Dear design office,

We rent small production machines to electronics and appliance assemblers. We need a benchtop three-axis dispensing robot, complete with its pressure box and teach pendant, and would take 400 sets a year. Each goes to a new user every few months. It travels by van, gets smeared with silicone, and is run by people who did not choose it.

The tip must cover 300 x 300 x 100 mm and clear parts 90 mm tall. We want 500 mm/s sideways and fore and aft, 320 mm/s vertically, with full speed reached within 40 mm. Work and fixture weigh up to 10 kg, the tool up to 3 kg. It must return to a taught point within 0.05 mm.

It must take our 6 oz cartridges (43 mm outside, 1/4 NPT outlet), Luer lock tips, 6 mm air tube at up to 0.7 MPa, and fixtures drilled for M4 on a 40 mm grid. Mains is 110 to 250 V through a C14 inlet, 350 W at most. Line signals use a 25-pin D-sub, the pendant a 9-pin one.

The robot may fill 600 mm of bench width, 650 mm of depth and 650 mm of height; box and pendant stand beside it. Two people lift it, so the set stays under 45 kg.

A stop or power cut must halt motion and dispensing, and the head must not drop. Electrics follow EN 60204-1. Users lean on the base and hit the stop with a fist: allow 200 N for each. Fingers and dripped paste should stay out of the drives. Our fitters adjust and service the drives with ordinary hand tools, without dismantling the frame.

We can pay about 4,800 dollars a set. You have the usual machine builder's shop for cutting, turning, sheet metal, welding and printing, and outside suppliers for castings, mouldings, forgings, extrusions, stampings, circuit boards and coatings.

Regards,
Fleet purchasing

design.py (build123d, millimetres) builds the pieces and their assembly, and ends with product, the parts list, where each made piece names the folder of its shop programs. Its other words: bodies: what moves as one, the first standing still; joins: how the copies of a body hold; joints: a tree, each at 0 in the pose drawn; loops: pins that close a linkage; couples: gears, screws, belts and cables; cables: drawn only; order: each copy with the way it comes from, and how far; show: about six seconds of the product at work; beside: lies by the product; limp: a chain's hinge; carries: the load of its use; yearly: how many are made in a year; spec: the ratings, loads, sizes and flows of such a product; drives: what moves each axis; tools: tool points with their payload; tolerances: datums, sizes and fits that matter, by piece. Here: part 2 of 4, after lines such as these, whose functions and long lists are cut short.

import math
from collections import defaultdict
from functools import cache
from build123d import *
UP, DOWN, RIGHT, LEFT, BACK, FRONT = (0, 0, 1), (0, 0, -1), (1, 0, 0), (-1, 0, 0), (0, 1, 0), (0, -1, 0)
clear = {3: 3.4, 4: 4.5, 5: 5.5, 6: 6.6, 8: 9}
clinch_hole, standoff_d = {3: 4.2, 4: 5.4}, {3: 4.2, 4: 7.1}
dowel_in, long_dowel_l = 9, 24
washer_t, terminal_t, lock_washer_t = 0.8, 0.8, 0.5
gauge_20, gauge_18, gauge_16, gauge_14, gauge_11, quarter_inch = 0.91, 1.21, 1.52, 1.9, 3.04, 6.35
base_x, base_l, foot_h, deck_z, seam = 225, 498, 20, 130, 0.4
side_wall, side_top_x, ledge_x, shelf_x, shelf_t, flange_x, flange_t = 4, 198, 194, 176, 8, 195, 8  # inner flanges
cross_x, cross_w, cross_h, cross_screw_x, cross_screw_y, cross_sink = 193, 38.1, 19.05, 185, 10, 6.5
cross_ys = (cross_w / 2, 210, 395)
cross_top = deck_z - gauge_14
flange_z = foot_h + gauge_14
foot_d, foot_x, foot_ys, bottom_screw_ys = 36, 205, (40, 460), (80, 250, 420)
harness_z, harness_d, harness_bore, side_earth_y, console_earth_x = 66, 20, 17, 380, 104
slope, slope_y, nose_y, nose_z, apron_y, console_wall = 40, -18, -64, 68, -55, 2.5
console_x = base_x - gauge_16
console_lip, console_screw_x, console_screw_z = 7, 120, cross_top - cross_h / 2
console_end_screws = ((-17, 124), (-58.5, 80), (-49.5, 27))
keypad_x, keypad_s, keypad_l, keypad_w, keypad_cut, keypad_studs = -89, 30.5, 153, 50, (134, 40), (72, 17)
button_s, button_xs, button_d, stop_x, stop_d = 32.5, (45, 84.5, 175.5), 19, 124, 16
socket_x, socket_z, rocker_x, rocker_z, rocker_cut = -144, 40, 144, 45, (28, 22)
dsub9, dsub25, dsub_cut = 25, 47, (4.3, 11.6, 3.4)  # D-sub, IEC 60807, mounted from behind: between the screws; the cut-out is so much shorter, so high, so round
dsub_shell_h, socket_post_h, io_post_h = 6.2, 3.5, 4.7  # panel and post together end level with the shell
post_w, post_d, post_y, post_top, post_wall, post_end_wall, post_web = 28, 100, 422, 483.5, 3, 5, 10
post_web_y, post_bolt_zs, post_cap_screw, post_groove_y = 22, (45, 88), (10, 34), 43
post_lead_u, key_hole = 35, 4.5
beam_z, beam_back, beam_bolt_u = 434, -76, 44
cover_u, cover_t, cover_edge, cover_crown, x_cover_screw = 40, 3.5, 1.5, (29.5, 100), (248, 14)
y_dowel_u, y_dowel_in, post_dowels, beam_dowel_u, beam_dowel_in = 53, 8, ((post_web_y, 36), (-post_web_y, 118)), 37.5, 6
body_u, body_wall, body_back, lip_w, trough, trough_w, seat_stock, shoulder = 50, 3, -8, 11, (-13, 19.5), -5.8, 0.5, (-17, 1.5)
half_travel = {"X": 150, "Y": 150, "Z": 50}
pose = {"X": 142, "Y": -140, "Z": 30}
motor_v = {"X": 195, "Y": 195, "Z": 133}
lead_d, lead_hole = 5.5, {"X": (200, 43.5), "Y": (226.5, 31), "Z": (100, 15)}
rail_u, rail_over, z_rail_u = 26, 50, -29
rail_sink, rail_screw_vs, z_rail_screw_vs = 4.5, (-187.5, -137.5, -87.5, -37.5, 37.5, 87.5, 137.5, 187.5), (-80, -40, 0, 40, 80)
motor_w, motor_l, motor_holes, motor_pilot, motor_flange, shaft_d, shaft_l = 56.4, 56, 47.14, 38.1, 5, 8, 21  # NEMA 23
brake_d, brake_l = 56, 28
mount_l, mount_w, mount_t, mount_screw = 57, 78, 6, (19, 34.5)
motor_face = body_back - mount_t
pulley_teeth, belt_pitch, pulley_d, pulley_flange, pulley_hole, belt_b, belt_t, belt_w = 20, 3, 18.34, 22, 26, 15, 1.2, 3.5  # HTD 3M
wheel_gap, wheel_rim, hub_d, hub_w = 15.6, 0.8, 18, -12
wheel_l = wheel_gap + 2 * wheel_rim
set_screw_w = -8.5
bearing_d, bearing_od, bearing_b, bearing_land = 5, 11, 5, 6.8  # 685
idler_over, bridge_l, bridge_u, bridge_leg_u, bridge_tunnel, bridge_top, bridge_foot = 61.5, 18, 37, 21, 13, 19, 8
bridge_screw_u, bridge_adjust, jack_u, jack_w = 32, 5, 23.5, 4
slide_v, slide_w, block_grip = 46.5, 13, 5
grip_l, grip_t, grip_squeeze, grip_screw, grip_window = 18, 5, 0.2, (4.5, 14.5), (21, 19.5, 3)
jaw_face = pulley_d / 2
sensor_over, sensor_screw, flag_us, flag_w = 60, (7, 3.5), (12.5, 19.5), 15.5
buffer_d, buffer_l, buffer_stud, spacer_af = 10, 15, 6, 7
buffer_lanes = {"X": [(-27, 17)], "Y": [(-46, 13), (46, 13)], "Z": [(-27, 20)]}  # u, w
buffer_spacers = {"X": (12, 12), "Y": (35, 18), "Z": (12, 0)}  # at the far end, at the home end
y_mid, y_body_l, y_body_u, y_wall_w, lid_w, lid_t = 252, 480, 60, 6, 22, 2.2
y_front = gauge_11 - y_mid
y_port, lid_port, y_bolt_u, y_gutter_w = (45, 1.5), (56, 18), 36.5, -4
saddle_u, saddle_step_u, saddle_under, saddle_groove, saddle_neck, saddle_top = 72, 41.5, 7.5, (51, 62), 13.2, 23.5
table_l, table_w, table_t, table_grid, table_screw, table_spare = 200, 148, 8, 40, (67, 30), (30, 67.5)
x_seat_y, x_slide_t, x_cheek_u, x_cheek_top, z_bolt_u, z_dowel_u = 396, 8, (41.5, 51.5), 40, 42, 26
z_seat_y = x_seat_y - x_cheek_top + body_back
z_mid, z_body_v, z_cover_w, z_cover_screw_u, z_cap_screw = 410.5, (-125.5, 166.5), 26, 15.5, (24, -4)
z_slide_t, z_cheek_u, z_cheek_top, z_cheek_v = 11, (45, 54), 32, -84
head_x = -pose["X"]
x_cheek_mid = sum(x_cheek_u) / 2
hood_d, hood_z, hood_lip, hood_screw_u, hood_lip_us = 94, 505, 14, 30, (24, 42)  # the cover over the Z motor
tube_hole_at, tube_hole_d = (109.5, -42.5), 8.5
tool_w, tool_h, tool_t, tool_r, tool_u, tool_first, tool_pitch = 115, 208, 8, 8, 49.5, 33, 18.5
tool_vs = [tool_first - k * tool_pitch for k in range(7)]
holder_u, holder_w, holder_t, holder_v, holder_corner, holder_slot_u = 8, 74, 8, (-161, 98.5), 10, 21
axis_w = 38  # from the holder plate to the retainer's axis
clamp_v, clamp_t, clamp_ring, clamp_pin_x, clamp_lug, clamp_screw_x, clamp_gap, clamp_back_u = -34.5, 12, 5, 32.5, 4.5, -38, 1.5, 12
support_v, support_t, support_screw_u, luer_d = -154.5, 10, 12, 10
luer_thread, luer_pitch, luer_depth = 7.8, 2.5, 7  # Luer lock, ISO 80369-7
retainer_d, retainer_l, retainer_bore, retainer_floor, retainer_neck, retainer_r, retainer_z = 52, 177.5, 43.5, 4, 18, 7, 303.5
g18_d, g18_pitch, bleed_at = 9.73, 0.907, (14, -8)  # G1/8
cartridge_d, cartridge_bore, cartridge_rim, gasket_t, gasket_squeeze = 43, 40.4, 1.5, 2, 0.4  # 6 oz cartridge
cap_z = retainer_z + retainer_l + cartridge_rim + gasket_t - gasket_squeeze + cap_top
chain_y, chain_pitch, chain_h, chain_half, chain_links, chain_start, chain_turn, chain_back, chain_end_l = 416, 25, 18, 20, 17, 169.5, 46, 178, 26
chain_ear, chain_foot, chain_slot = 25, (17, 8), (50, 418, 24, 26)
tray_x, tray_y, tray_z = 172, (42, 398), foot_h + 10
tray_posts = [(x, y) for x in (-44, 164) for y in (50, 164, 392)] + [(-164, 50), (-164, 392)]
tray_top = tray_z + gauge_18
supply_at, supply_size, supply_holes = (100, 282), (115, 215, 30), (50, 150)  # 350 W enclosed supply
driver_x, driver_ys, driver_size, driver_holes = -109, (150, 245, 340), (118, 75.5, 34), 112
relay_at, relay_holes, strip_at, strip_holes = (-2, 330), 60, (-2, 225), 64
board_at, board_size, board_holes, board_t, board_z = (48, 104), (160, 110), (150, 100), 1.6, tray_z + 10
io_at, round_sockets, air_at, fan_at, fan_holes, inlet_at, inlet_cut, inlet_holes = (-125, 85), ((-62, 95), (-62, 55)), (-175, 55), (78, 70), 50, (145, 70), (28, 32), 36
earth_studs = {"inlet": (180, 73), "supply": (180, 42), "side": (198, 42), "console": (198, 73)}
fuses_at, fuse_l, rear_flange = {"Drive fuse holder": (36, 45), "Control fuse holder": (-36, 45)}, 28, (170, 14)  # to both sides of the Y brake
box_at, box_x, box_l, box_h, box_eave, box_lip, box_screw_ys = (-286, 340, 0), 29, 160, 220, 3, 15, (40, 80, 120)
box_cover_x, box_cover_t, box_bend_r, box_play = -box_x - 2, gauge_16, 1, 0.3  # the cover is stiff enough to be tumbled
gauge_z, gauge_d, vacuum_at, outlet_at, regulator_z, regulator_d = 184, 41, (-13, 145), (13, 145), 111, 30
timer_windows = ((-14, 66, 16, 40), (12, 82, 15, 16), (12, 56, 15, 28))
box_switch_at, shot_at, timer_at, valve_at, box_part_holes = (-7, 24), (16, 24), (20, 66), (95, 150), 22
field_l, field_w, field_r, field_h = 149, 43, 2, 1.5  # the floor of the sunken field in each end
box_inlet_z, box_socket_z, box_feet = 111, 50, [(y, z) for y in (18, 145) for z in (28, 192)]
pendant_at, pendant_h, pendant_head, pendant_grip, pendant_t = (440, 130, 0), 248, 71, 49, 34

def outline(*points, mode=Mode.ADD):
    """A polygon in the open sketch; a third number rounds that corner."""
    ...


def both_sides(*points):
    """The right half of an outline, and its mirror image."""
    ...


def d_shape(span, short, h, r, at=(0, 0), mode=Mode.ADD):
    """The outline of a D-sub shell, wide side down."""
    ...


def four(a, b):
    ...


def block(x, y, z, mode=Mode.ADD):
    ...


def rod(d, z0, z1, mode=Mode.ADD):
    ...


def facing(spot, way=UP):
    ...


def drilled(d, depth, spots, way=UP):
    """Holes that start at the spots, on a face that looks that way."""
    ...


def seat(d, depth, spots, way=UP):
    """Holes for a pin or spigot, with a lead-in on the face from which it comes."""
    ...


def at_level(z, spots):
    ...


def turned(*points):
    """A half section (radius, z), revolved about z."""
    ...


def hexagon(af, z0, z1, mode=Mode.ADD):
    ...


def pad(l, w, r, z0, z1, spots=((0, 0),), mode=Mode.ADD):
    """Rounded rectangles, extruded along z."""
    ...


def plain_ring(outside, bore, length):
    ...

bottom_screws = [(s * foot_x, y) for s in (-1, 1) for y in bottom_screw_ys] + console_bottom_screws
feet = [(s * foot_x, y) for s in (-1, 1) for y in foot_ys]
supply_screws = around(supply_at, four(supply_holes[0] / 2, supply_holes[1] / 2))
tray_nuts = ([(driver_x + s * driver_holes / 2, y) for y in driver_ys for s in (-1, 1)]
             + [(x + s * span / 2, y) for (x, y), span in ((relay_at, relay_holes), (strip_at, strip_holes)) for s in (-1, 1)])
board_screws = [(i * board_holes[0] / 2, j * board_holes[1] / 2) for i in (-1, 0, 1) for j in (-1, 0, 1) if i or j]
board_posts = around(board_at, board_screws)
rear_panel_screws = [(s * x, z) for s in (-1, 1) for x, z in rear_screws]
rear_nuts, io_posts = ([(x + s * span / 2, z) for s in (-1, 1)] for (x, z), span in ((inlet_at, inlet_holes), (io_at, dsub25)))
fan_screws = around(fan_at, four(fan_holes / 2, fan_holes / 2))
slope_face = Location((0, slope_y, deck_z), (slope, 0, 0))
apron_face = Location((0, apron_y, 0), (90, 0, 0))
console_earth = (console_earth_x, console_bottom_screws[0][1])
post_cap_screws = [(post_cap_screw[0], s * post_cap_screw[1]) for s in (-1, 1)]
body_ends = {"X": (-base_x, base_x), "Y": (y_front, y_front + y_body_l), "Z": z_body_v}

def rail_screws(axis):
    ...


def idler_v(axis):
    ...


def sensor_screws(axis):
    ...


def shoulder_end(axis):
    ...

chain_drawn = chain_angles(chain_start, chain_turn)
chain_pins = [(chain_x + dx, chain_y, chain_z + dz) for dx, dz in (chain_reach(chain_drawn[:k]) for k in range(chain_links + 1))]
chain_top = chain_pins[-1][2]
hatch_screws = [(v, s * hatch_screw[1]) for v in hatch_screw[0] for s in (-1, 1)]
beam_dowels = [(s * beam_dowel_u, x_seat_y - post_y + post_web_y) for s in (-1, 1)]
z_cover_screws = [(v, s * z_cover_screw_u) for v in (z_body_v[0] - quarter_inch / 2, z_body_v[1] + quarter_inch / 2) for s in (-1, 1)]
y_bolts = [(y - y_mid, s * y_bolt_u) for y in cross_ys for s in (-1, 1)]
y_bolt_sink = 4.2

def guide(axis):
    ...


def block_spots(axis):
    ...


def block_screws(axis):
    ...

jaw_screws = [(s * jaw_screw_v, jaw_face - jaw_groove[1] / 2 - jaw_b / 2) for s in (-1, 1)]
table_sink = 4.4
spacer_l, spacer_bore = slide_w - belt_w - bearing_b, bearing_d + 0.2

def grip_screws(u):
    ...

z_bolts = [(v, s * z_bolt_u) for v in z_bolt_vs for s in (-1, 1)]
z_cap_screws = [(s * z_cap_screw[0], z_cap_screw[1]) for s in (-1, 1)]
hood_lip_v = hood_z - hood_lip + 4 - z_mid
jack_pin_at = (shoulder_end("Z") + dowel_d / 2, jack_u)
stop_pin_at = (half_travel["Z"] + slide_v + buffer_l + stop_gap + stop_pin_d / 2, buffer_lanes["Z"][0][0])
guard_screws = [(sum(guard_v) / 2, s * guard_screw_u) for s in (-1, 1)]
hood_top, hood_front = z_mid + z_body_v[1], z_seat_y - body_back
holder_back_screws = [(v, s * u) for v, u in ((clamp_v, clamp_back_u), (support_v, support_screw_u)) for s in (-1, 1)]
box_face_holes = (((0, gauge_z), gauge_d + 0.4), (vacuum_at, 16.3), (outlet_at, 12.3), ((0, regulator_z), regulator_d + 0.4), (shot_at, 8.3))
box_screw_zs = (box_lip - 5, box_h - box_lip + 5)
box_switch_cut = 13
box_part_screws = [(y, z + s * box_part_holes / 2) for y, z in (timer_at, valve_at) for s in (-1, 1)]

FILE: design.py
@cache
def make_box_chassis():
    t, inset = gauge_18, box_cover_t + box_play
    left = box_cover_x + inset
    with BuildPart() as p:
        with BuildSketch(Plane.XY.offset(inset)):
            outline((left, 0), (box_x, 0, 2 * t), (box_x, box_l, 2 * t), (left, box_l), (left, box_l - t), (box_x - t, box_l - t, t), (box_x - t, t, t), (left, t))
        extrude(amount=box_h - 2 * inset)
        for (x, z), d in box_face_holes:
            drilled(d, t, [(x, 0, z)], FRONT)
        with BuildSketch(Plane.XZ):
            for x, z, l, h in (*timer_windows, (*box_switch_at, box_switch_cut, box_switch_cut)):
                with Locations((x, z)):
                    RectangleRounded(l, h, 0.6)
        extrude(amount=-t, mode=Mode.SUBTRACT)
        drilled(12.3, t, [(0, box_l, box_inlet_z)], BACK)
        drilled(16.3, t, [(0, box_l, box_socket_z)], BACK)
        drilled(clear[3], t, [(box_x, y, z) for y in box_screw_ys for z in box_screw_zs] + [(box_x, y, z) for y, z in box_part_screws], RIGHT)
    return p.part


@cache
def make_box_cover():
    # The rim round each end stands out of the same sheet as the field
    t, r, left, right = box_cover_t, box_bend_r, box_cover_x, box_x - gauge_18
    with BuildPart() as p:
        with BuildSketch(Plane.XZ.offset(box_eave)):
            outline((right, box_lip), (right, 0, r + t), (left, 0, r + t), (left, box_h, r + t), (right, box_h, r + t), (right, box_h - box_lip),
                    (right - t, box_h - box_lip), (right - t, box_h - t, r), (left + t, box_h - t, r), (left + t, t, r), (right - t, t, r), (right - t, box_lip))
        extrude(amount=-box_l - 2 * box_eave)
        for y in ((-box_eave, 8), (box_l - 8, box_l + box_eave)):
            block((right - r - t - 1, right), y, (0, box_h), Mode.SUBTRACT)
        for z, s in ((0, 1), (box_h, -1)):
            for level, mode in ((z + s * t, Mode.ADD), (z, Mode.SUBTRACT)):
                with BuildSketch(Plane(((left + right) / 2, box_l / 2, level), BACK, (0, 0, s))):
                    RectangleRounded(field_l + 2 * field_h, field_w + 2 * field_h, field_r + field_h)
                extrude(amount=field_h, taper=45, mode=mode)
        drilled(clinch_hole[3], t, [(right, y, z) for y in box_screw_ys for z in box_screw_zs], RIGHT)
    return p.part


@cache
def make_motion_board():
    with BuildPart() as p:
        pad(*board_size, 2, 0, board_t)
        drilled(3.2, board_t, at_level(board_t, board_screws))
    return p.part


# Standard parts

def shank(m, length):
    tip = min(0.12 * m, 0.6)
    return (m / 2, tip - length), (m / 2 - tip, -length), (0, -length)


@cache
def make_cap_screw(m, length):  # ISO 4762
    head, key = {3: (5.5, 2.5), 4: (7, 3), 5: (8.5, 4), 6: (10, 5)}[m]
    with BuildPart() as p:
        turned((0, m), (0.45 * head, m), (head / 2, 0.9 * m), (head / 2, 0), (m / 2, 0), *shank(m, length))
        hexagon(key, 0.45 * m, m, Mode.SUBTRACT)
    return p.part


@cache
def make_pan_screw(m, length):  # ISO 7045
    head, high = {3: (5.6, 2.4), 4: (8, 3.1)}[m]
    with BuildPart() as p:
        turned((0, high), (0.29 * head, high), (head / 2, 0.45 * high), (head / 2, 0), (m / 2, 0), *shank(m, length))
        for l, w in ((0.28 * head, 0.06 * head), (0.06 * head, 0.28 * head)):
            block((-l, l), (-w, w), (0.4 * high, high), Mode.SUBTRACT)
    return p.part


@cache
def make_button_screw(m, length):  # ISO 7380
    head, high, key = {3: (5.7, 1.65, 2), 4: (7.6, 2.2, 2.5)}[m]
    with BuildPart() as p:
        turned((0, high), (m / 2, high), (head / 2, 0.1 * m), (head / 2, 0), (m / 2, 0), *shank(m, length))
        hexagon(key, 0.2 * m, high, Mode.SUBTRACT)
    return p.part


@cache
def make_countersunk_screw(m, length):  # ISO 10642
    with BuildPart() as p:
        turned((0, 0), (1.12 * m, 0), (m / 2, -0.62 * m), *shank(m, length))
        hexagon(2, -1.3, 0, Mode.SUBTRACT)
    return p.part


@cache
def make_set_screw(m, length):  # ISO 4026
    with BuildPart() as p:
        turned((0, 0), (m / 2, 0), *shank(m, length))
        hexagon(m / 2, -0.39 * length, 0, Mode.SUBTRACT)
    return p.part


@cache
def make_nut(m, af, high):
    with BuildPart() as p:
        hexagon(af, 0, high)
        Hole(m / 2)
    return p.part


@cache
def make_ring_nut(m):
    return plain_ring(m + 6, m, 4)


@cache
def make_clinch_nut(m):
    with BuildPart() as p:
        rod({3: 6.3, 4: 7.9}[m], 0, m / 2)
        rod(clinch_hole[m], -0.9, 0)
        Hole(m / 2)
    return p.part


@cache
def make_standoff(m):
    return plain_ring(standoff_d[m], m, 10)


@cache
def make_pin(d, length):
    with BuildPart() as p:
        turned((0, 0), (0.4 * d, 0), (d / 2, d / 10), (d / 2, length - d / 10), (0.4 * d, length), (0, length))
    return p.part


@cache
def make_washer():  # ISO 7089 M4
    return plain_ring(9, 4.3, washer_t)


@cache
def make_lock_washer():  # DIN 6798 A M4; drawn flat and without its teeth
    return plain_ring(8, 4.3, lock_washer_t)


@cache
def make_earth_stud():
    with BuildPart() as p:
        rod(4, 0, 12)
    return p.part


@cache
def make_ring_terminal():
    with BuildPart() as p:
        rod(8, 0, terminal_t)
        block((-2, 2), (-12, 0), (0, terminal_t))
        block((-2, 2), (-14, -8), (0, 3.5))
        Hole(2.15)
    return p.part


@cache
def make_stick_on_foot(d, high):
    with BuildPart() as p:
        turned((0, 0), (d / 2, 0), (0.42 * d, -high), (0, -high))
    return p.part


@cache
def make_foot():
    with BuildPart() as p:
        turned((0, 10), (4, 10), (4, 0), (foot_d / 2, 0), (foot_d / 2 - 3, -foot_h, 2), (0, -foot_h))
    return p.part


@cache
def make_buffer():
    with BuildPart() as p:
        turned((0, buffer_l), (buffer_d / 2, buffer_l, 1), (buffer_d / 2, 0), (2, 0), *shank(4, buffer_stud))
    return p.part


@cache
def make_buffer_spacer(length):
    with BuildPart() as p:
        hexagon(spacer_af, 0, length)
        turned((0, 0), (2, 0), *shank(4, buffer_stud))
        drilled(4, buffer_stud + 2, [(0, 0, length)])
    return p.part


@cache
def make_bush(hole, bore, length):
    return plain_ring(round(1.03 * hole, 1), bore, length)


@cache
def make_wing_screw():  # DIN 316 M4 x 16
    with BuildPart() as p:
        turned((0, 9), (3, 9), (4, 0), (2, 0), *shank(4, 16))
        with BuildSketch(Plane.XZ):
            outline(*both_sides((3, 5), (9, 8, 2), (9, 15, 2), (5, 15, 1), (2, 8.5)))
        extrude(amount=0.9, both=True)
    return p.part


# Guides and drives

@cache
def make_rail(axis):
    g, half = guide(axis), half_travel[axis] + rail_over
    with BuildPart() as p:
        with BuildSketch(Plane.YZ):
            w, h = g["w"] / 2, g["h"]
            outline(*both_sides((w, 0), (w, h - 3.5), (w - 1, h - 2.5), (w, h - 1.5), (w, h)))
        extrude(amount=half, both=True)
        count = int(2 * half / g["pitch"])
        spots = [((k - (count - 1) / 2) * g["pitch"], 0, h) for k in range(count)]
        drilled(3.5, h, spots)
        drilled(6, rail_sink, spots)
    return p.part


def block_holes(axis):
    return four(*[d / 2 for d in guide(axis)["holes"]])


@cache
def make_guide_block(axis):
    g = guide(axis)
    with BuildPart() as p:
        with BuildSketch(Plane.YZ):
            w, h, side = g["w"] / 2 + 0.03, g["h"], g["block"][1] / 2
            outline(*both_sides((side, g["top"]), (side, g["under"]), (w, g["under"]), (w, h - 3.5), (w - 1, h - 2.5), (w, h - 1.5), (w, h + 0.3)))
        extrude(amount=g["block"][0] / 2, both=True)
        drilled(3, g["thread"], at_level(g["top"], block_holes(axis)))
    return p.part


motor_socket = (10, -motor_w / 2 - 2, 6 - motor_l)


@cache
def make_stator():
    with BuildPart() as p:
        pad(motor_w, motor_w, 4, -motor_l, 0)
        pad(18, 18, 4, -motor_l, -motor_flange, four(motor_w / 2, motor_w / 2), Mode.SUBTRACT)
        rod(motor_pilot, 0, 1.6)
        with Locations(motor_socket):
            Box(12, 4, 10)
        drilled(4.5, motor_flange, at_level(0, four(motor_holes / 2, motor_holes / 2)))
        rod(shaft_d + 0.06, -20.1, 1.6, Mode.SUBTRACT)
    return p.part


@cache
def make_rotor():
    with BuildPart() as p:
        rod(shaft_d, -20, shaft_l)
        block((shaft_d / 2 - 0.5, shaft_d), (-4, 4), (2, shaft_l), Mode.SUBTRACT)
    return p.part


brake_socket = (10, -brake_d / 2, -motor_l - 10.5)


@cache
def make_brake():
    """On the rear of each motor: springs close it, current opens it."""
    with BuildPart() as p:
        rod(brake_d, -motor_l - brake_l, -motor_l)
        chamfer(p.edges().sort_by(Axis.Z)[0], 1)
        with Locations(brake_socket):
            Box(8, 8, 8)
    return p.part


def toothed_wheel():
    """The teeth and flanges that pulley and idler share."""
    low, high = belt_w - wheel_gap / 2, belt_w + wheel_gap / 2
    with BuildSketch(Plane.XY.offset(low), mode=Mode.PRIVATE) as sketch:
        Circle(pulley_d / 2)
        with PolarLocations(pulley_d / 2 - 0.3, pulley_teeth):
            Circle(0.95, mode=Mode.SUBTRACT)
    extrude(sketch.sketch, wheel_gap)
    rod(pulley_flange, high, high + wheel_rim)
    rod(pulley_flange, low - wheel_rim, low)


@cache
def make_pulley():
    with BuildPart() as p:
        toothed_wheel()
        rod(hub_d, hub_w, belt_w - wheel_l / 2)
        Hole(shaft_d / 2 + 0.01)
        for way in (RIGHT, BACK):
            drilled(4, hub_d / 2, [(way[0] * hub_d / 2, way[1] * hub_d / 2, set_screw_w)], way)
    return p.part


idler_bore, idler_seat = 9.5, bearing_od - 0.01


@cache
def make_idler():
    with BuildPart() as p:
        toothed_wheel()
        Hole(idler_bore / 2)
        seat(idler_seat, wheel_l / 2 + bearing_b, [(0, 0, belt_w + wheel_l / 2)])
    return p.part


@cache
def make_belt(axis):
    # Only its back is drawn; its teeth lie in the grooves of pulley, idler and jaw
    with BuildPart() as p:
        with BuildSketch(Plane.XY.offset(belt_w)):
            with Locations(((motor_v[axis] + idler_v(axis)) / 2, 0)):
                SlotCenterToCenter(motor_v[axis] - idler_v(axis), pulley_d + 2 * belt_t)
                SlotCenterToCenter(motor_v[axis] - idler_v(axis), pulley_d, mode=Mode.SUBTRACT)
        extrude(amount=belt_b / 2, both=True)
    return p.part


@cache
def make_bearing_inner_ring():
    return plain_ring(6.9, bearing_d, bearing_b)


@cache
def make_bearing_outer_ring():
    return plain_ring(bearing_od, 7.3, bearing_b)


@cache
def make_home_sensor():
    with BuildPart() as p:
        block((-3, 3), (-6.7, 6.7), (0, 14))
        block((3, 10.5), (-7, 7), (0, 2.5))
        block((-3, 3), (-3, 3), (7, 14), Mode.SUBTRACT)
        drilled(3.3, 2.5, [(sensor_screw[0], s * sensor_screw[1], 2.5) for s in (-1, 1)])
    return p.part


# Drag chain

chain_neck, chain_plate, chain_play = 9.4, 2.3, 0.1


def chain_cheeks(x, male):
    """The round side plates at one joint: the inner ones carry the pins, the outer ones the eyes."""
    outer = chain_half - male * (chain_plate + chain_play)
    for s in (-1, 1):
        with BuildSketch(Plane.XZ.offset(s * (outer - chain_plate / 2)), mode=Mode.PRIVATE) as sketch:
            with Locations((x, 0)):
                Circle(chain_h / 2)
                Rectangle(chain_neck + 1, chain_h, align=(Align.MIN if male else Align.MAX, Align.CENTER))
                if not male:
                    Circle(3.04, mode=Mode.SUBTRACT)
        extrude(sketch.sketch, chain_plate / 2, both=True)
        if male:
            with Locations(facing((x, s * (chain_half - chain_plate), 0), BACK)):
                Cylinder(3, 2 * chain_plate - 0.6)


def chain_sides(x0, x1):
    for s in (-1, 1):
        block((x0, x1), (s * (chain_half - 2 * chain_plate - chain_play), s * chain_half), (-chain_h / 2, chain_h / 2))


@cache
def make_chain_link():
    with BuildPart() as p:
        chain_sides(chain_neck, chain_pitch - chain_neck)
        chain_cheeks(0, True)
        chain_cheeks(chain_pitch, False)
        for s, half in ((-1, 9), (1, 4.5)):
            block((chain_pitch / 2 - half, chain_pitch / 2 + half), (-15, 15), (s * (chain_h / 2 - 1.5), s * chain_h / 2))
            block((chain_neck, chain_pitch - chain_neck), (-16, 16), (s * (chain_h / 2 - 1.5), s * chain_h / 2))
    return p.part


@cache
def make_chain_fixed_end():
    with BuildPart() as p:
        chain_sides(-24, -chain_neck)
        chain_cheeks(0, False)
        block((-24, -chain_neck), (-16, 16), (-chain_h / 2, 1.5 - chain_h / 2))
        drilled(clear[3], 1.5, [(-chain_foot[0], s * chain_foot[1], 1.5 - chain_h / 2) for s in (-1, 1)])
    return p.part


@cache
def make_chain_moving_end():
    with BuildPart() as p:
        chain_sides(chain_neck, chain_end_l)
        chain_cheeks(0, True)
        for s in (-1, 1):
            block((chain_neck, chain_end_l), (-16, 16), (s * (chain_h / 2 - 1.5), s * chain_h / 2))
            block((chain_end_l - 3, chain_end_l), (s * chain_half, s * (chain_ear + 4)), (-6, 6))
        drilled(clear[3], 3, [(chain_end_l - 3, s * chain_ear, 0) for s in (-1, 1)], LEFT)
    return p.part


# Controls and sockets: z = 0 is the face of the panel

keypad_window, keypad_lcd = (135, 42), (-27.5, 2)
keypad_keys = [(-57.5, 11), (-57.5, -3), (-39, -13.5), (-17.5, -13.5), *[(5 + 16 * k, y) for k in range(4) for y in (13, -13.5)], *[(12.5 + 16 * k, -0.5) for k in range(3)]]


@cache
def make_keypad_bezel():
    with BuildPart() as p:
        pad(keypad_l, keypad_w, 4, 0, 3.5)
        fillet(p.edges().group_by(Axis.Z)[-1], 1.5)
        pad(*keypad_window, 2.5, 0, 3.5, mode=Mode.SUBTRACT)
        with Locations(*four(*keypad_studs)):
            rod(3, -7, 0)
    return p.part


@cache
def make_keypad_case():
    with BuildPart() as p:
        pad(*keypad_window, 2.5, 0, 2.8)
        pad(keypad_cut[0] - 0.6, keypad_cut[1] - 0.6, 3.5, -14, 0)
        pad(130, 38, 1, 0.4, 1.2, mode=Mode.SUBTRACT)
        pad(13.5, 10.5, 2.5, 1.2, 2.8, keypad_keys, Mode.SUBTRACT)
        pad(35, 18.5, 0.5, 1.6, 2.8, [keypad_lcd], Mode.SUBTRACT)
    return p.part


@cache
def make_keypad_keys():
    with BuildPart() as p:
        pad(130, 38, 1, 0.4, 1.2)
        pad(13.5, 10.5, 2.5, 1.2, 3.4, keypad_keys)
    return p.part


@cache
def make_keypad_display():
    with BuildPart() as p:
        pad(35, 18.5, 0.5, 1.6, 2.6, [keypad_lcd])
    return p.part


@cache
def make_push_button():
    with BuildPart() as p:
        turned((0, 2), (6.8, 2), (6.8, 1), (7.6, 1), (7.6, 2), (9.3, 2), (11, 0.5), (11, 0), (button_d / 2, 0), (button_d / 2, -14), (8, -14), (8, -28), (0, -28))
    return p.part


@cache
def make_stop_switch():
    with BuildPart() as p:
        turned((0, 6), (10, 6), (10, 0), (stop_d / 2, 0), (stop_d / 2, -12), (7.5, -12), (7.5, -32), (0, -32))
    return p.part


@cache
def make_stop_mushroom():
    with BuildPart() as p:
        turned((0, 6), (9.5, 6), (9.5, 14), (15.5, 14, 1), (15.5, 20, 2.5), (7, 22, 20), (0, 22))
    return p.part


def snap_barbs(half, wall, wide):
    for s in (-1, 1):
        with BuildSketch(Plane.XZ, mode=Mode.PRIVATE) as sketch:
            outline((s * (half - 0.5), -wall - 0.05), (s * (half + 0.6), -wall - 0.05), (s * (half - 0.5), -wall - 8))
        extrude(sketch.sketch, wide / 2, both=True)


@cache
def make_rocker_case():
    with BuildPart() as p:
        pad(32, 26, 1, 0, 2)
        pad(rocker_cut[0] - 0.2, rocker_cut[1] - 0.2, 1.8, -22, 0)
        pad(23, 18, 0.5, -1, 2, mode=Mode.SUBTRACT)
        snap_barbs(rocker_cut[0] / 2, console_wall, 6)
    return p.part


@cache
def make_rocker():
    with BuildPart() as p:
        with BuildSketch(Plane.XZ):
            outline((-11, -1), (11, -1), (11, 6.5), (0, 3), (-11, 2.5))
        extrude(amount=8.5, both=True)
    return p.part


@cache
def make_dsub_shell(span):
    """Its flange lies behind the panel, at z = 0."""
    with BuildPart() as p:
        pad(span + 6, 12.5, 1, -1, 0)
        with Locations((span / 2, 0), (-span / 2, 0)):
            rod(5.5, -5, -1)
        with BuildSketch():
            d_shape(span, 8, 8, 2)
        extrude(amount=dsub_shell_h)
        with BuildSketch(Plane.XY.offset(-1)):
            d_shape(span, 9, 7, 1.5)
        extrude(amount=dsub_shell_h + 1, mode=Mode.SUBTRACT)
        pad(span - 8, 10, 2, -0.7, -0.3, mode=Mode.SUBTRACT)
        drilled(3, 5, [(s * span / 2, 0, 0) for s in (-1, 1)])
    return p.part


@cache
def make_dsub_insert(span, pins):
    with BuildPart() as p:
        with BuildSketch(Plane.XY.offset(-1)):
            d_shape(span, 9, 7, 1.5)
        extrude(amount=dsub_shell_h + 1)
        pad(span - 8, 10, 2, -0.7, -0.3)
        pad(span - 8, 10, 2, -10, -1)
        drilled(1.1, 5, [((k - (pins - 1) / 2) * 1.385, -1.42 * (-1) ** k, dsub_shell_h) for k in range(pins)])
    return p.part


@cache
def make_jack_screw(high):
    with BuildPart() as p:
        hexagon(4.75, 0, high)
        rod(3, -6, 0)
        drilled(2.5, high - 0.5, [(0, 0, high)])
    return p.part


@cache
def make_round_socket():  # GX16
    with BuildPart() as p:
        turned((0, 1), (6.5, 1), (6.5, 8), (8, 8), (8, 2), (9.5, 2), (9.5, 0), (8, 0), (8, -9), (0, -9))
    return p.part


@cache
def make_fuse_holder():
    with BuildPart() as p:
        turned((0, 12), (5.5, 12, 1), (5.5, 3), (7.5, 3), (7.5, 0), (6, 0), (6, -12), (5, -12), (5, -fuse_l), (0, -fuse_l))
    return p.part


@cache
def make_mains_inlet():  # IEC 60320 C14
    with BuildPart() as p:
        pad(inlet_holes + 8, inlet_cut[1] + 3, 4, 0, 3)
        pad(inlet_cut[0] - 0.4, inlet_cut[1] - 0.4, 1, -22, 0)
        with BuildSketch(Plane.XY.offset(3)):
            outline(*both_sides((12.2, -3.5, 1), (12.2, 8), (7.5, 13)))
        extrude(amount=-17, mode=Mode.SUBTRACT)
        for x, y in ((-7, 2.5), (0, 6.5), (7, 2.5)):
            block((x - 1, x + 1), (y - 2, y + 2), (-14, 0))
        pad(24, 8, 1, 3, 3.8, [(0, -10)])
        drilled(clear[3], 3, [(s * inlet_holes / 2, 0, 3) for s in (-1, 1)])
    return p.part


@cache
def make_fan():
    with BuildPart() as p:
        pad(60, 60, 4, 0, 15)
        rod(57, 0, 15, Mode.SUBTRACT)
        rod(25, 0, 14)
        with PolarLocations(20.5, 4, 45):
            Box(18, 3, 2, align=(Align.CENTER, Align.CENTER, Align.MIN))
        with Locations((0, 0, 8)), PolarLocations(19, 7):
            Box(15, 10, 1, rotation=(40, 0, 0))
        drilled(clear[4], 15, at_level(15, four(fan_holes / 2, fan_holes / 2)))
    return p.part


# Units on the tray

@cache
def make_power_supply():
    l, w, h = supply_size
    with BuildPart() as p:
        block((-l / 2, l / 2), (-w / 2, w / 2), (0, h))
        block((2 - l / 2, l / 2 - 2), (-w / 2, 16 - w / 2), (18, h), Mode.SUBTRACT)
        drilled(56, 2, [(10, 55, h)])
        drilled(4, 6, at_level(0, four(supply_holes[0] / 2, supply_holes[1] / 2)), DOWN)
    return p.part


@cache
def make_stepper_driver():
    l, w, h = driver_size
    with BuildPart() as p:
        block((-l / 2, l / 2), (-w / 2, w / 2), (0, 3))
        block((8 - l / 2, l / 2 - 8), (12 - w / 2, w / 2), (3, h))
        for x in (-26, 26):
            block((x - 17, x + 17), (-w / 2, 12 - w / 2), (3, 24))
        drilled(clear[4], 3, [(s * driver_holes / 2, 0, 3) for s in (-1, 1)])
    return p.part


def flanged_unit(span, l, w, h):
    with BuildPart() as p:
        pad(span + 9, w, 2, 0, 3)
        block((-l / 2, l / 2), (-w / 2, w / 2), (3, h))
        drilled(clear[4], 3, [(s * span / 2, 0, 3) for s in (-1, 1)])
    return p.part


@cache
def make_stop_relay():
    return flanged_unit(relay_holes, 50, 33, 47)


@cache
def make_terminal_block():
    return flanged_unit(strip_holes, 54, 22, 18)


# What the retainer holds

@cache
def make_cartridge():
    r, bore, top = cartridge_d / 2, cartridge_bore / 2, retainer_l
    with BuildPart() as p:
        turned((6.85, 0), (8.7, 0), (8.7, retainer_floor), (r, retainer_floor, 2), (r, top), (r + 2, top), (r + 2, top + cartridge_rim), (bore, top + cartridge_rim),
               (bore, retainer_floor + 1.5, 1), (8.7, retainer_floor + 1.5), (8.7, 10), (6.85, 10))
    return p.part


@cache
def make_piston():
    r = cartridge_bore / 2 + 0.04
    with BuildPart() as p:
        turned((0, 0), (r, 0, 2), (r, 20), (r - 1.2, 20), (r - 1.2, 1.5), (0, 1.5))
    return p.part


adapter_hex = retainer_z - z_mid - pose["Z"] - support_v - support_t / 2


@cache
def make_tip_adapter():  # 1/4 NPT to Luer lock; the cone that seals inside the lock thread is left out
    with BuildPart() as p:
        hexagon(17, -adapter_hex, 0)
        rod(13.7, 0, 9)
        rod(luer_d, -adapter_hex - support_t, -adapter_hex)
        rod(luer_thread, -adapter_hex - support_t, luer_depth - adapter_hex - support_t, Mode.SUBTRACT)
        Hole(1.5)
    return p.part


@cache
def make_tip():
    with BuildPart() as p:
        turned((1.5, luer_depth), (luer_thread / 2, luer_depth), (luer_thread / 2, 0), (2.8, -0.5), (2.8, -8), (2, -9), (0.7, -28), (0.4, -28), (1.5, -8))
    return p.part


@cache
def make_air_fitting():
    with BuildPart() as p:
        hexagon(12, 0, 10)
        turned((0, -7), (g18_d / 2, -7), (g18_d / 2, 0), (4, 0), (4, 13), (0, 13))
        Hole(2)
        drilled(6.1, 11, [(0, 0, 13)])
    return p.part


@cache
def make_fitting_collet():
    return plain_ring(11.5, 6.1, 2)


@cache
def make_bleed_valve():
    with BuildPart() as p:
        hexagon(8, 0, 3)
        turned((0, -5), (2.5, -5), (2.5, 0), (1.5, 0), (1.5, 5), (3.5, 5), (3.5, 8, 0.8), (0, 8))
    return p.part


# In the pressure box: z = 0 is the face of the panel

@cache
def make_gauge_case():
    with BuildPart() as p:
        turned((0, 2), (19, 2), (19, 3), (18.2, 3), (18.2, 5.2), (19, 5.2), (19, 6.2), (18.2, 6.2), (18.2, 7), (23, 7, 2), (23, 0), (gauge_d / 2, 0), (gauge_d / 2, -18), (5, -18), (5, -30), (0, -30))
    return p.part


@cache
def make_gauge_dial():
    with BuildPart() as p:
        rod(38, 2, 3)
        Hole(0.75)
        with Locations((0, 0, 3)), PolarLocations(15.5, 21, -45, 270, endpoint=True):
            Box(3, 0.5, 0.4, mode=Mode.SUBTRACT)
    return p.part


@cache
def make_gauge_pointer():
    with BuildPart() as p:
        rod(4, 3, 4.9)
        rod(1.5, 2, 3)
        with BuildSketch(Plane.XY.offset(3.8)):
            outline((-6, -1.2), (15, -0.3), (15, 0.3), (-6, 1.2))
        extrude(amount=0.5)
    return p.part


@cache
def make_gauge_glass():
    with BuildPart() as p:
        rod(38, 5.2, 6.2)
    return p.part


def fluted_knob(d, z0, z1, flutes):
    with BuildSketch(Plane.XY.offset(z0), mode=Mode.PRIVATE) as sketch:
        Circle(d / 2)
        with PolarLocations(d / 2 + 0.8, flutes):
            Circle(1.6, mode=Mode.SUBTRACT)
    extrude(sketch.sketch, z1 - z0)


@cache
def make_regulator():
    with BuildPart() as p:
        pad(36, 36, 3, -45, -gauge_18)
        rod(regulator_d, -gauge_18, 7)
        fluted_knob(regulator_d - 2, 7, 27, 12)
    return p.part


@cache
def make_vacuum_valve():
    with BuildPart() as p:
        rod(19, -32, -gauge_18)
        rod(16, -gauge_18, 4)
        fluted_knob(15, 4, 16, 8)
    return p.part


@cache
def make_air_coupler():
    with BuildPart() as p:
        hexagon(14, 0, 4)
        rod(12, -16, 12)
        Hole(3.05)
    return p.part


@cache
def make_timer():
    with BuildPart() as p:
        block((-25, box_x - gauge_18), (40, 91), (-32, -gauge_18))
        chamfer(p.edges().filter_by(Axis.Y).group_by(Axis.X)[-1], 1.5)
        for x, z, l, h in timer_windows:
            pad(l - 0.4, h - 0.4, 0.6, -gauge_18, 1, [(x, z)])
        pad(11, 28, 0.5, 0.4, 1, [timer_windows[0][:2]], Mode.SUBTRACT)
        for x, z, l, h in timer_windows[1:]:
            with Locations((x, z, 1)), GridLocations(1, 6, 1, int(h / 6.5)):
                Box(8, 3, 3)
        drilled(3, 7, [(box_x - gauge_18, z, -y) for y, z in box_part_screws[:2]], RIGHT)
    return p.part


@cache
def make_timer_display():
    with BuildPart() as p:
        pad(11, 28, 0.5, 0.4, 1, [timer_windows[0][:2]])
    return p.part


@cache
def make_box_switch():
    with BuildPart() as p:
        pad(15, 15, 1, 0, 3)
        pad(12, 12, 1, 3, 7)
        pad(box_switch_cut - 0.2, box_switch_cut - 0.2, 0.6, -18, 0)
        snap_barbs(box_switch_cut / 2, gauge_18, 4)
    return p.part


@cache
def make_shot_button():
    with BuildPart() as p:
        hexagon(10, 0, 2)
        rod(8, -14, 0)
        rod(6, 2, 7)
    return p.part


@cache
def make_solenoid_valve():
    with BuildPart() as p:
        block((-18, 0), (-15, 15), (-16, 16))
        block((-20, 0), (15, 45), (-11, 11))
        drilled(3, 7, [(0, 0, s * box_part_holes / 2) for s in (-1, 1)], RIGHT)
    return p.part


# Teach pendant: its face lies at z = 0

pendant_columns = [19.2 * (k - 1.5) for k in range(4)]
pendant_keys = (((15, 11), [(x, 19 + 13.3 * k) for x in pendant_columns for k in range(4)] + [(pendant_columns[0], 121), (pendant_columns[-1], 121)]),
                ((15, 14.5), [(x, 73.5 + 16.3 * k) for x in pendant_columns for k in range(3)]), ((19, 11), [(0, 121.5)]))
pendant_stop, pendant_screen = (40, 136), (113, 63, 199.5)


@cache
def make_pendant_case():
    with BuildPart() as p:
        with BuildSketch():
            outline(*both_sides((pendant_grip, 0, 9), (pendant_grip, 117, 12), (pendant_head, 152, 12), (pendant_head, pendant_h, 9)))
        extrude(amount=-pendant_t)
        fillet(p.edges().group_by(Axis.Z)[-1] + p.edges().group_by(Axis.Z)[0], 4)
        pad(4, 9, 1.5, 6 - pendant_t, -6, [(s * pendant_grip, 24 + 11.5 * k) for s in (-1, 1) for k in range(8)])
        pad(20, 3, 1, 8 - pendant_t, -8, [(s * 45, pendant_h) for s in (-1, 1)])
        pad(130, 88, 4, -1, 0, [(0, 196)], Mode.SUBTRACT)
        pad(*pendant_screen[:2], 0.5, -3, -1, [(0, pendant_screen[2])], Mode.SUBTRACT)
        with BuildSketch():
            outline(*both_sides((41, 9, 3), (41, 119, 6), (59, 146.5, 2)))
        extrude(amount=-0.8, mode=Mode.SUBTRACT)
        pad(76, 118, 1, -3, -2, [(0, 70)], Mode.SUBTRACT)
        for size, spots in pendant_keys:
            pad(*size, 2, -2, 0, spots, Mode.SUBTRACT)
        drilled(15, 2, [(*pendant_stop, 0)])
        drilled(4, 2, [(x, 140, 0) for x in (-41, -30)])
        block((-9, 9), (pendant_h - 7, pendant_h), (-22, -12), Mode.SUBTRACT)  # its D-sub socket
    return p.part


@cache
def make_pendant_keys():
    with BuildPart() as p:
        pad(76, 118, 1, -3, -2, [(0, 70)])
        for size, spots in pendant_keys:
            pad(*size, 2, -2, 0, spots)
    return p.part


@cache
def make_pendant_screen():
    with BuildPart() as p:
        pad(*pendant_screen[:2], 0.5, -3, -1.2, [(0, pendant_screen[2])])
    return p.part


@cache
def make_pendant_stop_key():
    with BuildPart() as p:
        with Locations(pendant_stop):
            rod(15, -2, 0.5)
    return p.part


# Where each copy goes, in the order in which it is fitted

places, bodies, joins, order = defaultdict(list), defaultdict(list), [], []
bushes = {"Cable bush": (lead_d, 3.4, -body_back), "Tube bush": (tube_hole_d, 6.2, -body_back),  # hole, bore, length
          "Base bush": (harness_d, harness_bore, side_wall + post_wall), "Post bush": (harness_d, harness_bore, post_wall)}
WORLD, LOCKED = Location(), ", thread lock"


def copies(body, piece, *spots):
    names = [f"{piece}-{len(places[piece]) + k + 1}" for k in range(len(spots))]
    places[piece] += spots
    bodies[body] += names
    return names


def in_world(frame, way):
    return [round(c, 4) + 0 for c in (frame * Pos(way)).position - frame.position]


def put(steps, names, way, travel=60):
    steps.append({"put": names, "from": list(way), "travel": travel})
    return names


def fit(steps, body, piece, *spots, way=None, travel=60, join=None):
    """Copies that come in together, along their own z unless a way is given; join: (the copy that holds them, how)."""
    names = put(steps, copies(body, piece, *spots), way or in_world(spots[0], UP), travel)
    joins.extend([name, *join] for name in names if join)
    return names


def fasten(steps, body, piece, frame, spots, way=UP, join=None):
    return fit(steps, body, piece, *[frame * facing(spot, way) for spot in spots], travel=50, join=join)


def fasten_on_washers(steps, body, piece, frame, spots):
    fasten(steps, body, "Washer M4", frame, spots)
    fasten(steps, body, piece, frame, [(x, y, z + washer_t) for x, y, z in spots])


def earth(steps, seat_at, fastener):
    """One ring terminal between two serrated washers, on a pad that is masked bare, under a screw or nut of its own."""
    for piece, z in (("Lock washer", 0), ("Earth terminal", lock_washer_t), ("Lock washer", lock_washer_t + terminal_t), (fastener, 2 * lock_washer_t + terminal_t)):
        fit(steps, "frame", piece, seat_at * Location((0, 0, z), (0, 0, 180)), travel=20)


def fit_unit(steps, body, pieces, spot, way=None, travel=60):
    return put(steps, [copies(body, piece, spot)[0] for piece in pieces], way or in_world(spot, UP), travel)


def fit_group(steps, name, parts, way, travel):
    steps += [{"group": name, "steps": parts}, {"put": ["@" + name], "from": list(way), "travel": travel}]


def fit_in_panel(steps, pieces, spot, wall, nut):
    fit_unit(steps, "frame", pieces, spot)
    fasten(steps, "frame", nut, spot, [(0, 0, -wall)], DOWN)


stage = {"X": Plane((0, x_seat_y, beam_z), LEFT, FRONT).location, "Y": Plane((0, y_mid, deck_z - body_back), BACK, UP).location, "Z": Plane((head_x, z_seat_y, z_mid), UP, FRONT).location}
slide = {axis: stage[axis] * Pos(pose[axis], 0, 0) for axis in stage}
carrier, mover = {"X": "frame", "Y": "frame", "Z": "head"}, {"X": "head", "Y": "table", "Z": "tool"}
drive_parts = {}

def fit_stage(steps, axis, body_name, slide_piece):
    """Rails, motor, tensioner, belt, sensor, belt clamp and slide of one axis."""
    at, on, g, motor, idler = stage[axis], carrier[axis], guide(axis), stage[axis] * Pos(motor_v[axis], 0, 0), stage[axis] * Pos(idler_v(axis), 0, 0)
    out, back, size = in_world(at, UP), in_world(at, DOWN), "Z" if axis == "Z" else "Long"
    fit(steps, on, f"{size} rail", *[at * Pos(0, u, 0) for u in sorted({u for v, u in block_spots(axis)})])
    fasten(steps, on, "Cap screw M3x10", at, at_level(g["h"] - rail_sink, rail_screws(axis)))
    for spot in sorted(block_spots(axis), reverse=True):
        fit(steps, mover[axis], f"{size} rail block", slide[axis] * Pos(spot), way=in_world(at, LEFT), travel=2 * half_travel[axis] + 3 * rail_over - 50)

    unit, rotor = [], f"{axis} rotor"
    parts = [(on, "Motor stator"), (rotor, "Motor rotor"), (on, "Motor brake")]
    stator, shaft, *_ = put(unit, [copies(body, piece, motor * Pos(0, 0, motor_face))[0] for body, piece in parts], out)
    pulley, = fit(unit, rotor, "Pulley", motor)
    fasten(unit, rotor, "Set screw M4x5" + LOCKED, motor, [(shaft_d / 2 + 4.5, 0, set_screw_w)], RIGHT)
    fasten(unit, rotor, "Set screw M4x5" + LOCKED, motor, [(0, shaft_d / 2 + 5, set_screw_w)], BACK)
    fit(unit, on, "Motor mount", motor * Pos(0, 0, motor_face))
    fasten(unit, on, "Cap screw M4x10" + LOCKED, motor, at_level(motor_face - motor_flange, four(motor_holes / 2, motor_holes / 2)), DOWN)
    fit_group(steps, f"{axis} motor", unit, back, 120)
    fasten(steps, on, "Cap screw M4x12" + LOCKED, motor, at_level(motor_face, four(*mount_screw)), DOWN)

    unit, wheel = [], []
    roller, = fit(wheel, f"{axis} idler", "Idler", idler)
    for w in (belt_w - bearing_b, belt_w):
        _, outer = put(wheel, copies(on, "Bearing inner ring", idler * Pos(0, 0, w)) + copies(f"{axis} idler", "Bearing outer ring", idler * Pos(0, 0, w)), out, 30)
        joins.append([outer, roller, "press"])
    bridge, = fit(unit, on, "Tensioner", idler)
    fit(unit, on, "Idler spacer", idler * Pos(0, 0, slide_w - spacer_l), way=back, travel=30)
    fit_group(unit, f"{axis} idler wheel", wheel, back, 30)
    fit(unit, on, "Idler pin", idler * Pos(0, 0, belt_w - bearing_b), way=back, travel=40, join=(bridge, "press"))
    fit_group(steps, f"{axis} tensioner", unit, out, 60)
    belt = copies(on, "Z belt" if axis == "Z" else "Long belt", at)
    steps.append({"put": belt, "in_place": "wound"})  # it is endless: laid over the pulley first, and the idler is hooked into it as the tensioner goes down
    fasten(steps, on, "Set screw M4x16" + LOCKED, at, [(shoulder_end(axis) - 16, s * jack_u, jack_w) for s in (-1, 1)], LEFT)  # jack screws
    fasten_on_washers(steps, on, "Button screw M4x16", idler, [(0, s * bridge_screw_u, bridge_foot) for s in (-1, 1)])
    fit(steps, on, "Cable bush", at * Pos(*lead_hole[axis], body_back), join=(body_name, "press"))
    fit(steps, on, "Home sensor", at * Pos(half_travel[axis] + sensor_over, rail_u, 0))
    fasten(steps, on, "Cap screw M3x8", at, at_level(2.5, sensor_screws(axis)))
    jaw, = fit(steps, mover[axis], "Belt jaw", slide[axis])
    fit(steps, mover[axis], "Belt clamp", slide[axis])
    fasten(steps, mover[axis], "Cap screw M3x12" + LOCKED, slide[axis], grip_screws(jaw_face + grip_t), BACK)

    unit, screw, level = [], "Countersunk screw" if axis == "Y" else "Cap screw", g["top"] + block_grip
    saddle, = fit(unit, mover[axis], slide_piece, slide[axis])
    fit(unit, mover[axis], "Home flag", slide[axis] * Pos(slide_v, 0, 0), way=in_world(at, RIGHT))
    fasten(unit, mover[axis], "Pan screw M3x6" + LOCKED, slide[axis], [(slide_v + gauge_20, u, flag_w) for u in flag_us], RIGHT)
    for s, length in zip((-1, 1), buffer_spacers[axis]):
        for piece, v in [(f"Buffer spacer {length}{LOCKED}", slide_v)] * bool(length) + [("Buffer" + LOCKED, slide_v + length)]:
            fasten(unit, mover[axis], piece, slide[axis], [(s * v, u, w) for u, w in buffer_lanes[axis]], (s, 0, 0))
    dowels = {"X": [(z_dowel_u, s * x_cheek_mid, x_cheek_top) for s in (-1, 1)], "Y": [(0, s * table_screw[0], saddle_top) for s in (-1, 1)], "Z": [(tool_vs[3], s * tool_u, z_cheek_top) for s in (-1, 1)]}
    fasten(unit, mover[axis], "Dowel", slide[axis] * Pos(0, 0, -dowel_in), dowels[axis], join=(saddle, "press"))
    fit_group(steps, f"{axis} slide", unit, out, 80)
    fasten(steps, mover[axis], f"{screw} M3x8{LOCKED}", slide[axis], at_level(level, block_screws(axis)))
    fasten(steps, mover[axis], f"{screw} M3x{14 if axis == 'Z' else 10}{LOCKED}", slide[axis], at_level(level, jaw_screws))
    drive_parts[axis] = dict(stator=stator, rotor=shaft, pulley=pulley, idler=roller, belt=belt[0], jaw=jaw)


# Base frame
fit(order, "frame", "Left base side", WORLD)
fit(order, "frame", "Right base side", WORLD)
side_earth_spot, console_earth_spot = (foot_x, side_earth_y, flange_z + flange_t), (*console_earth, flange_z + 5)
earth(order, Pos(side_earth_spot), "Cap screw M4x8")
fit(order, "frame", "Cross member", *[Pos(0, y, cross_top) for y in cross_ys[:-1]])
unit, rear_member = [], Pos(0, cross_ys[-1], cross_top)
member, = fit(unit, "frame", "Cross member", rear_member)
fasten(unit, "frame", "Long dowel", rear_member, [(s * cross_screw_x, 0, -long_dowel_l) for s in (-1, 1)], join=(member, "press"))
fasten(unit, "frame", "Dowel", rear_member, [(s * y_dowel_u, 0, -y_dowel_in) for s in (-1, 1)], join=(member, "press"))
fit_group(order, "rear cross member", unit, UP, 60)
fasten(order, "frame", "Cap screw M5x20", WORLD, [(x, y + dy, cross_top - cross_sink) for y in cross_ys for x, dy in four(cross_screw_x, cross_screw_y)])

# Console
unit = []
fit(unit, "frame", "Console", WORLD)
earth(unit, Pos(console_earth_spot), "Cap screw M4x6")
keypad = slope_face * Pos(keypad_x, -keypad_s)
fit_unit(unit, "frame", ("Keypad bezel", "Keypad case", "Keypad keys", "Keypad display"), keypad)
fasten(unit, "frame", "Nut M3", keypad, at_level(-console_wall, four(*keypad_studs)), DOWN)
for x in button_xs:
    fit_in_panel(unit, ["Push button"], slope_face * Pos(x, -button_s), console_wall, "Panel nut M19")
fit_in_panel(unit, ("Emergency stop switch", "Emergency stop mushroom"), slope_face * Pos(stop_x, -button_s), console_wall, "Panel nut M16")
fit_unit(unit, "frame", ("Power switch case", "Power switch rocker"), apron_face * Pos(rocker_x, rocker_z))
joins.append(["Power switch case-1", "Console-1", "snap"])
fit_unit(unit, "frame", ("Pendant socket shell", "Pendant socket insert"), apron_face * Pos(socket_x, socket_z, -console_wall), way=BACK)
fasten(unit, "frame", "Socket post", apron_face, [(socket_x + s * dsub9 / 2, socket_z, 0) for s in (-1, 1)])
for s in (-1, 1):
    fit(unit, "frame", "Console end plate", Plane.YZ.location * Pos(0, 0, console_x if s > 0 else -base_x), way=(s, 0, 0))
    fasten(unit, "frame", "Pan screw M3x8", WORLD, [(s * base_x, y, z) for y, z in console_end_screws], (s, 0, 0))
fit_group(order, "console", unit, FRONT, 100)
fasten(order, "frame", "Cap screw M4x45", WORLD, [(s * console_screw_x, cross_w, console_screw_z) for s in (-1, 1)], BACK)

# Gantry: the left post, the beam with the X stage onto its dowels, then the right post
posts = {s: Location((s * base_x, post_y, 0), (0, 0, 90 - 90 * s)) for s in (-1, 1)}


def fit_post(s, name):
    unit, post = [], posts[s]
    column, = fit(unit, "frame", "Post", post)
    fasten(unit, "frame", "Dowel", post, [(dowel_in, y, z) for y, z in post_dowels], LEFT, join=(column, "press"))
    fit(unit, "frame", "Post cap", post * Pos(0, 0, foot_h - gauge_20), way=DOWN)
    fasten(unit, "frame", "Pan screw M4x8", post, at_level(foot_h - gauge_20, post_cap_screws), DOWN)
    fit_group(order, name, unit, (s, 0, 0), 60)
    fasten(order, "frame", "Cap screw M6x16", post, [(-side_wall, k * post_web_y, z) for k in (-1, 1) for z in post_bolt_zs], LEFT)


def bolt_beam(post):
    fasten(order, "frame", "Cap screw M5x35", post, [(post_w - 5.5, y, beam_z + u) for y, u in four(post_web_y, beam_bolt_u)], RIGHT)
    fit(order, "frame", "Post cap", post * Pos(0, 0, post_top))
    fasten(order, "frame", "Pan screw M4x8", post, at_level(post_top + gauge_20, post_cap_screws))


fit_post(-1, "left post")
fasten(order, "frame", "Base bush", WORLD, [(-base_x - post_wall, post_y, harness_z)], RIGHT, join=("Left base side-1", "press"))
fasten(order, "frame", "Post bush", WORLD, [(-base_x - post_wall, post_y, beam_z + s * post_lead_u) for s in (-1, 1)], RIGHT, join=("Post-1", "press"))
unit = []
fit(unit, "frame", "Beam", stage["X"])
for s in (-1, 1):
    fasten(unit, "frame", "Dowel", stage["X"], [(s * (base_x - beam_dowel_in), u, w) for u, w in beam_dowels], (s, 0, 0), join=("Beam-1", "press"))
fit_stage(unit, "X", "Beam-1", "X slide")
fit_group(order, "X stage", unit, RIGHT, 60)
bolt_beam(posts[-1])
fit_post(1, "right post")
bolt_beam(posts[1])
fit(order, "frame", "Motor hatch", stage["X"] * Pos(0, 0, beam_back - gauge_16), way=BACK)
fasten(order, "frame", "Pan screw M3x6", stage["X"], at_level(beam_back - gauge_16, hatch_screws), DOWN)
x_cover = stage["X"] * Pos(0, 0, x_seat_y - post_y + post_d / 2)
fit(order, "frame", "X cover", x_cover)
fasten(order, "frame", "Pan screw M4x8", x_cover, at_level(cover_t, four(*x_cover_screw)))
fit(order, "frame", "Chain fixed end", Pos(chain_pins[0]))
fasten(order, "frame", "Pan screw M3x6", Pos(chain_pins[0]), [(-chain_foot[0], s * chain_foot[1], 1.5 - chain_h / 2) for s in (-1, 1)])

# Z unit
fit(order, "head", "Z body", stage["Z"])
fasten(order, "head", "Cap screw M4x12", stage["Z"], at_level(-y_bolt_sink, z_bolts))
fasten(order, "head", "Stop pin", stage["Z"], [(*stop_pin_at, body_back)], join=("Z body-1", "press"))
fasten(order, "head", "Dowel", stage["Z"], [(*jack_pin_at, body_back)], join=("Z body-1", "press"))
fit(order, "head", "Tube bush", stage["Z"] * Pos(*tube_hole_at, body_back), join=("Z body-1", "press"))
fit_stage(order, "Z", "Z body-1", "Z slide")
fit(order, "head", "Pulley guard", stage["Z"])
fasten(order, "head", "Pan screw M3x6" + LOCKED, stage["Z"], at_level(gauge_20, guard_screws))
for piece, v, face, way in (("Z bottom cap", z_body_v[0] - quarter_inch, z_body_v[0] - quarter_inch, LEFT), ("Z top cap", z_body_v[1], z_body_v[1] + quarter_inch, RIGHT)):
    fit(order, "head", piece, stage["Z"] * Plane.YZ.offset(v).location, way=in_world(stage["Z"], way))
    fasten(order, "head", "Pan screw M3x12", stage["Z"], [(face, u, w) for u, w in z_cap_screws], way)
fit(order, "head", "Z cover", stage["Z"] * Pos(0, 0, z_cover_w))
fasten(order, "head", "Button screw M3x8", stage["Z"], at_level(z_cover_w + cover_t, z_cover_screws[:2]))  # low heads at the lower end, where the tool plate passes over them
fasten(order, "head", "Pan screw M3x8", stage["Z"], at_level(z_cover_w + cover_t, z_cover_screws[2:]))
unit, hood = [], Pos(head_x, hood_front, 0)
fit(unit, "head", "Z motor cover", hood)
chain_ears = [(chain_y - hood_front + s * chain_ear, chain_top) for s in (-1, 1)]
fasten(unit, "head", "Clinch nut M3", hood, [(body_u - gauge_16, y, z) for y, z in chain_ears], LEFT, join=("Z motor cover-1", "press"))
fit_group(order, "Z motor cover", unit, BACK, 120)
fasten(order, "head", "Pan screw M3x8", hood, [(s * hood_screw_u, hood_d, hood_top + quarter_inch / 2) for s in (-1, 1)] + [(-u, gauge_16, z_mid + hood_lip_v) for u in hood_lip_us], BACK)

# Drag chain
fit(order, "head", "Chain moving end", Location(chain_pins[-1], (0, 180, 0)), way=RIGHT)
fasten(order, "head", "Pan screw M3x8", hood, [(body_u + 3, y, z) for y, z in chain_ears], RIGHT)
for k, angle in enumerate(chain_drawn):
    order.append({"put": copies(f"link {k + 1}", "Chain link", Location(chain_pins[k], (0, -angle, 0))), "in_place": "opened"})  # the chain comes whole: its leads are drawn through, and it is snapped to its end brackets

# Electrics on the bottom plate
unit, tray = [], []
fit(tray, "frame", "Tray", Pos(0, 0, tray_z))
fasten(tray, "frame", "Clinch nut M4", WORLD, at_level(tray_z, tray_nuts), DOWN, join=("Tray-1", "press"))
fit(tray, "frame", "Board standoff", *[Pos(x, y, tray_z) for x, y in board_posts], way=DOWN, join=("Tray-1", "press"))
fit(tray, "frame", "Power supply", Pos(*supply_at, tray_top))
fasten(tray, "frame", "Pan screw M4x6", WORLD, at_level(tray_z, supply_screws), DOWN)
fit(tray, "frame", "Stepper driver", *[Pos(driver_x, y, tray_top) for y in driver_ys])
fit(tray, "frame", "Stop relay", Pos(*relay_at, tray_top))
fit(tray, "frame", "Terminal block", Pos(*strip_at, tray_top))
fasten(tray, "frame", "Cap screw M4x8", WORLD, at_level(tray_top + 3, tray_nuts))
fit(tray, "frame", "Motion board", Pos(*board_at, board_z))
fasten(tray, "frame", "Pan screw M3x6", WORLD, at_level(board_z + board_t, board_posts))
fit(unit, "frame", "Bottom plate", Pos(0, 0, foot_h))
fit(unit, "frame", "Tray standoff", *[Pos(x, y, foot_h) for x, y in tray_posts], way=DOWN, join=("Bottom plate-1", "press"))
fit_group(unit, "tray", tray, UP, 60)
fasten(unit, "frame", "Pan screw M4x8", WORLD, at_level(tray_top, tray_posts))
fit_group(order, "bottom", unit, DOWN, 120)
fasten(order, "frame", "Pan screw M4x8", WORLD, at_level(foot_h, bottom_screws), DOWN)
fit(order, "frame", "Foot", *[Pos(x, y, foot_h) for x, y in feet], way=DOWN)

# Rear panel
unit, rear_y = [], base_l + gauge_16


def on_rear(x, z):
    return Plane((x, rear_y, z), LEFT, BACK).location


fit(unit, "frame", "Rear panel", Pos(0, base_l, 0))
fasten(unit, "frame", "Clinch nut M3", WORLD, [(x, base_l, z) for x, z in rear_nuts], FRONT, join=("Rear panel-1", "press"))
for x, z in earth_studs.values():
    fit(unit, "frame", "Earth stud", on_rear(x, z) * Rot(180, 0, 0), way=BACK, join=("Rear panel-1", "press"))
    earth(unit, Location((x, base_l, z), (90, 0, 0)), "Nut M4")
fit(unit, "frame", "Mains inlet", on_rear(*inlet_at))
fasten(unit, "frame", "Pan screw M3x8", on_rear(*inlet_at), [(s * inlet_holes / 2, 0, 3) for s in (-1, 1)])
fit_unit(unit, "frame", ("IO socket shell", "IO socket insert"), on_rear(*io_at) * Pos(0, 0, -gauge_16), way=FRONT)
fasten(unit, "frame", "IO socket post", on_rear(*io_at), [(s * dsub25 / 2, 0, 0) for s in (-1, 1)])
for spot, piece in zip(round_sockets, ("Dispenser socket", "External control socket")):
    fit_in_panel(unit, [piece], on_rear(*spot), gauge_16, "Panel nut M16")
for piece, spot in (("Air coupler", air_at), *fuses_at.items()):
    fit_in_panel(unit, [piece], on_rear(*spot), gauge_16, "Panel nut M12")
fit(unit, "frame", "Fan", Location((fan_at[0], base_l, fan_at[1]), (90, 0, 0)))
fasten(unit, "frame", "Pan screw M4x20", WORLD, [(x, rear_y, z) for x, z in fan_screws], BACK)
fasten(unit, "frame", "Nut M4", WORLD, [(x, base_l - 15, z) for x, z in fan_screws], FRONT)
fit_group(order, "rear panel", unit, BACK, 80)
fasten(order, "frame", "Pan screw M4x8", WORLD, [(x, rear_y, z) for x, z in rear_panel_screws], BACK)

# Deck and Y stage. The base is still open, and all leads are plugged in from above; the three of the Y stage come up through the deck's window
under_beam = [[0, 0, 100], [0, -base_l - 80, 0]]  # so high that the Y brake clears the deck
order.append({"put": copies("frame", "Deck", Pos(0, 0, cross_top)), "path": under_beam})
unit = []
fit(unit, "frame", "Y housing", stage["Y"])
fit_stage(unit, "Y", "Y housing-1", "Y saddle")
order += [{"group": "Y stage", "steps": unit}, {"put": ["@Y stage"], "path": under_beam}]
fasten(order, "frame", "Cap screw M4x16", stage["Y"], at_level(-y_bolt_sink, y_bolts))
fit(order, "frame", "Y lid", stage["Y"])
for v, face, way in ((y_front - gauge_11, y_front - gauge_11, LEFT), (body_ends["Y"][1], body_ends["Y"][1] + gauge_11, RIGHT)):
    fit(order, "frame", "Y end plate", stage["Y"] * Plane.YZ.offset(v).location, way=in_world(stage["Y"], way))
    for (u, w), screw in ((y_port, "Pan screw M4x10"), (lid_port, "Pan screw M3x8")):
        fasten(order, "frame", screw, stage["Y"], [(face, s * u, w) for s in (-1, 1)], way)
table = Pos(0, y_mid + pose["Y"], deck_z - body_back + saddle_top)
fit(order, "table", "Table", table)
fasten(order, "table", "Cap screw M4x10", table, at_level(table_t - table_sink, four(*table_screw)))

# Tool plate, holder and retainer
tool = slide["Z"] * Pos(0, 0, z_cheek_top)
holder = tool * Pos(0, holder_u, tool_t)
axis_x, axis_y, slide_z = (holder * Pos(0, 0, holder_t + axis_w)).position
clamp, retainer, cap = Pos(axis_x, axis_y, slide_z + clamp_v), Pos(axis_x, axis_y, retainer_z), Pos(axis_x, axis_y, cap_z)
fit(order, "tool", "Tool plate", tool)
fasten(order, "tool", "Cap screw M4x10", tool, [(v, s * tool_u, tool_t - table_sink) for v in tool_vs[::2] for s in (-1, 1)])
unit = []
fit(unit, "tool", "Holder plate", holder)
fit(unit, "tool", "Clamp saddle", clamp, way=FRONT)
fit(unit, "tool", "Nozzle support", Pos(axis_x, axis_y, slide_z + support_v), way=FRONT)
fasten(unit, "tool", "Cap screw M4x12", holder, at_level(table_sink, holder_back_screws), DOWN)
fit_group(order, "holder", unit, FRONT, 80)
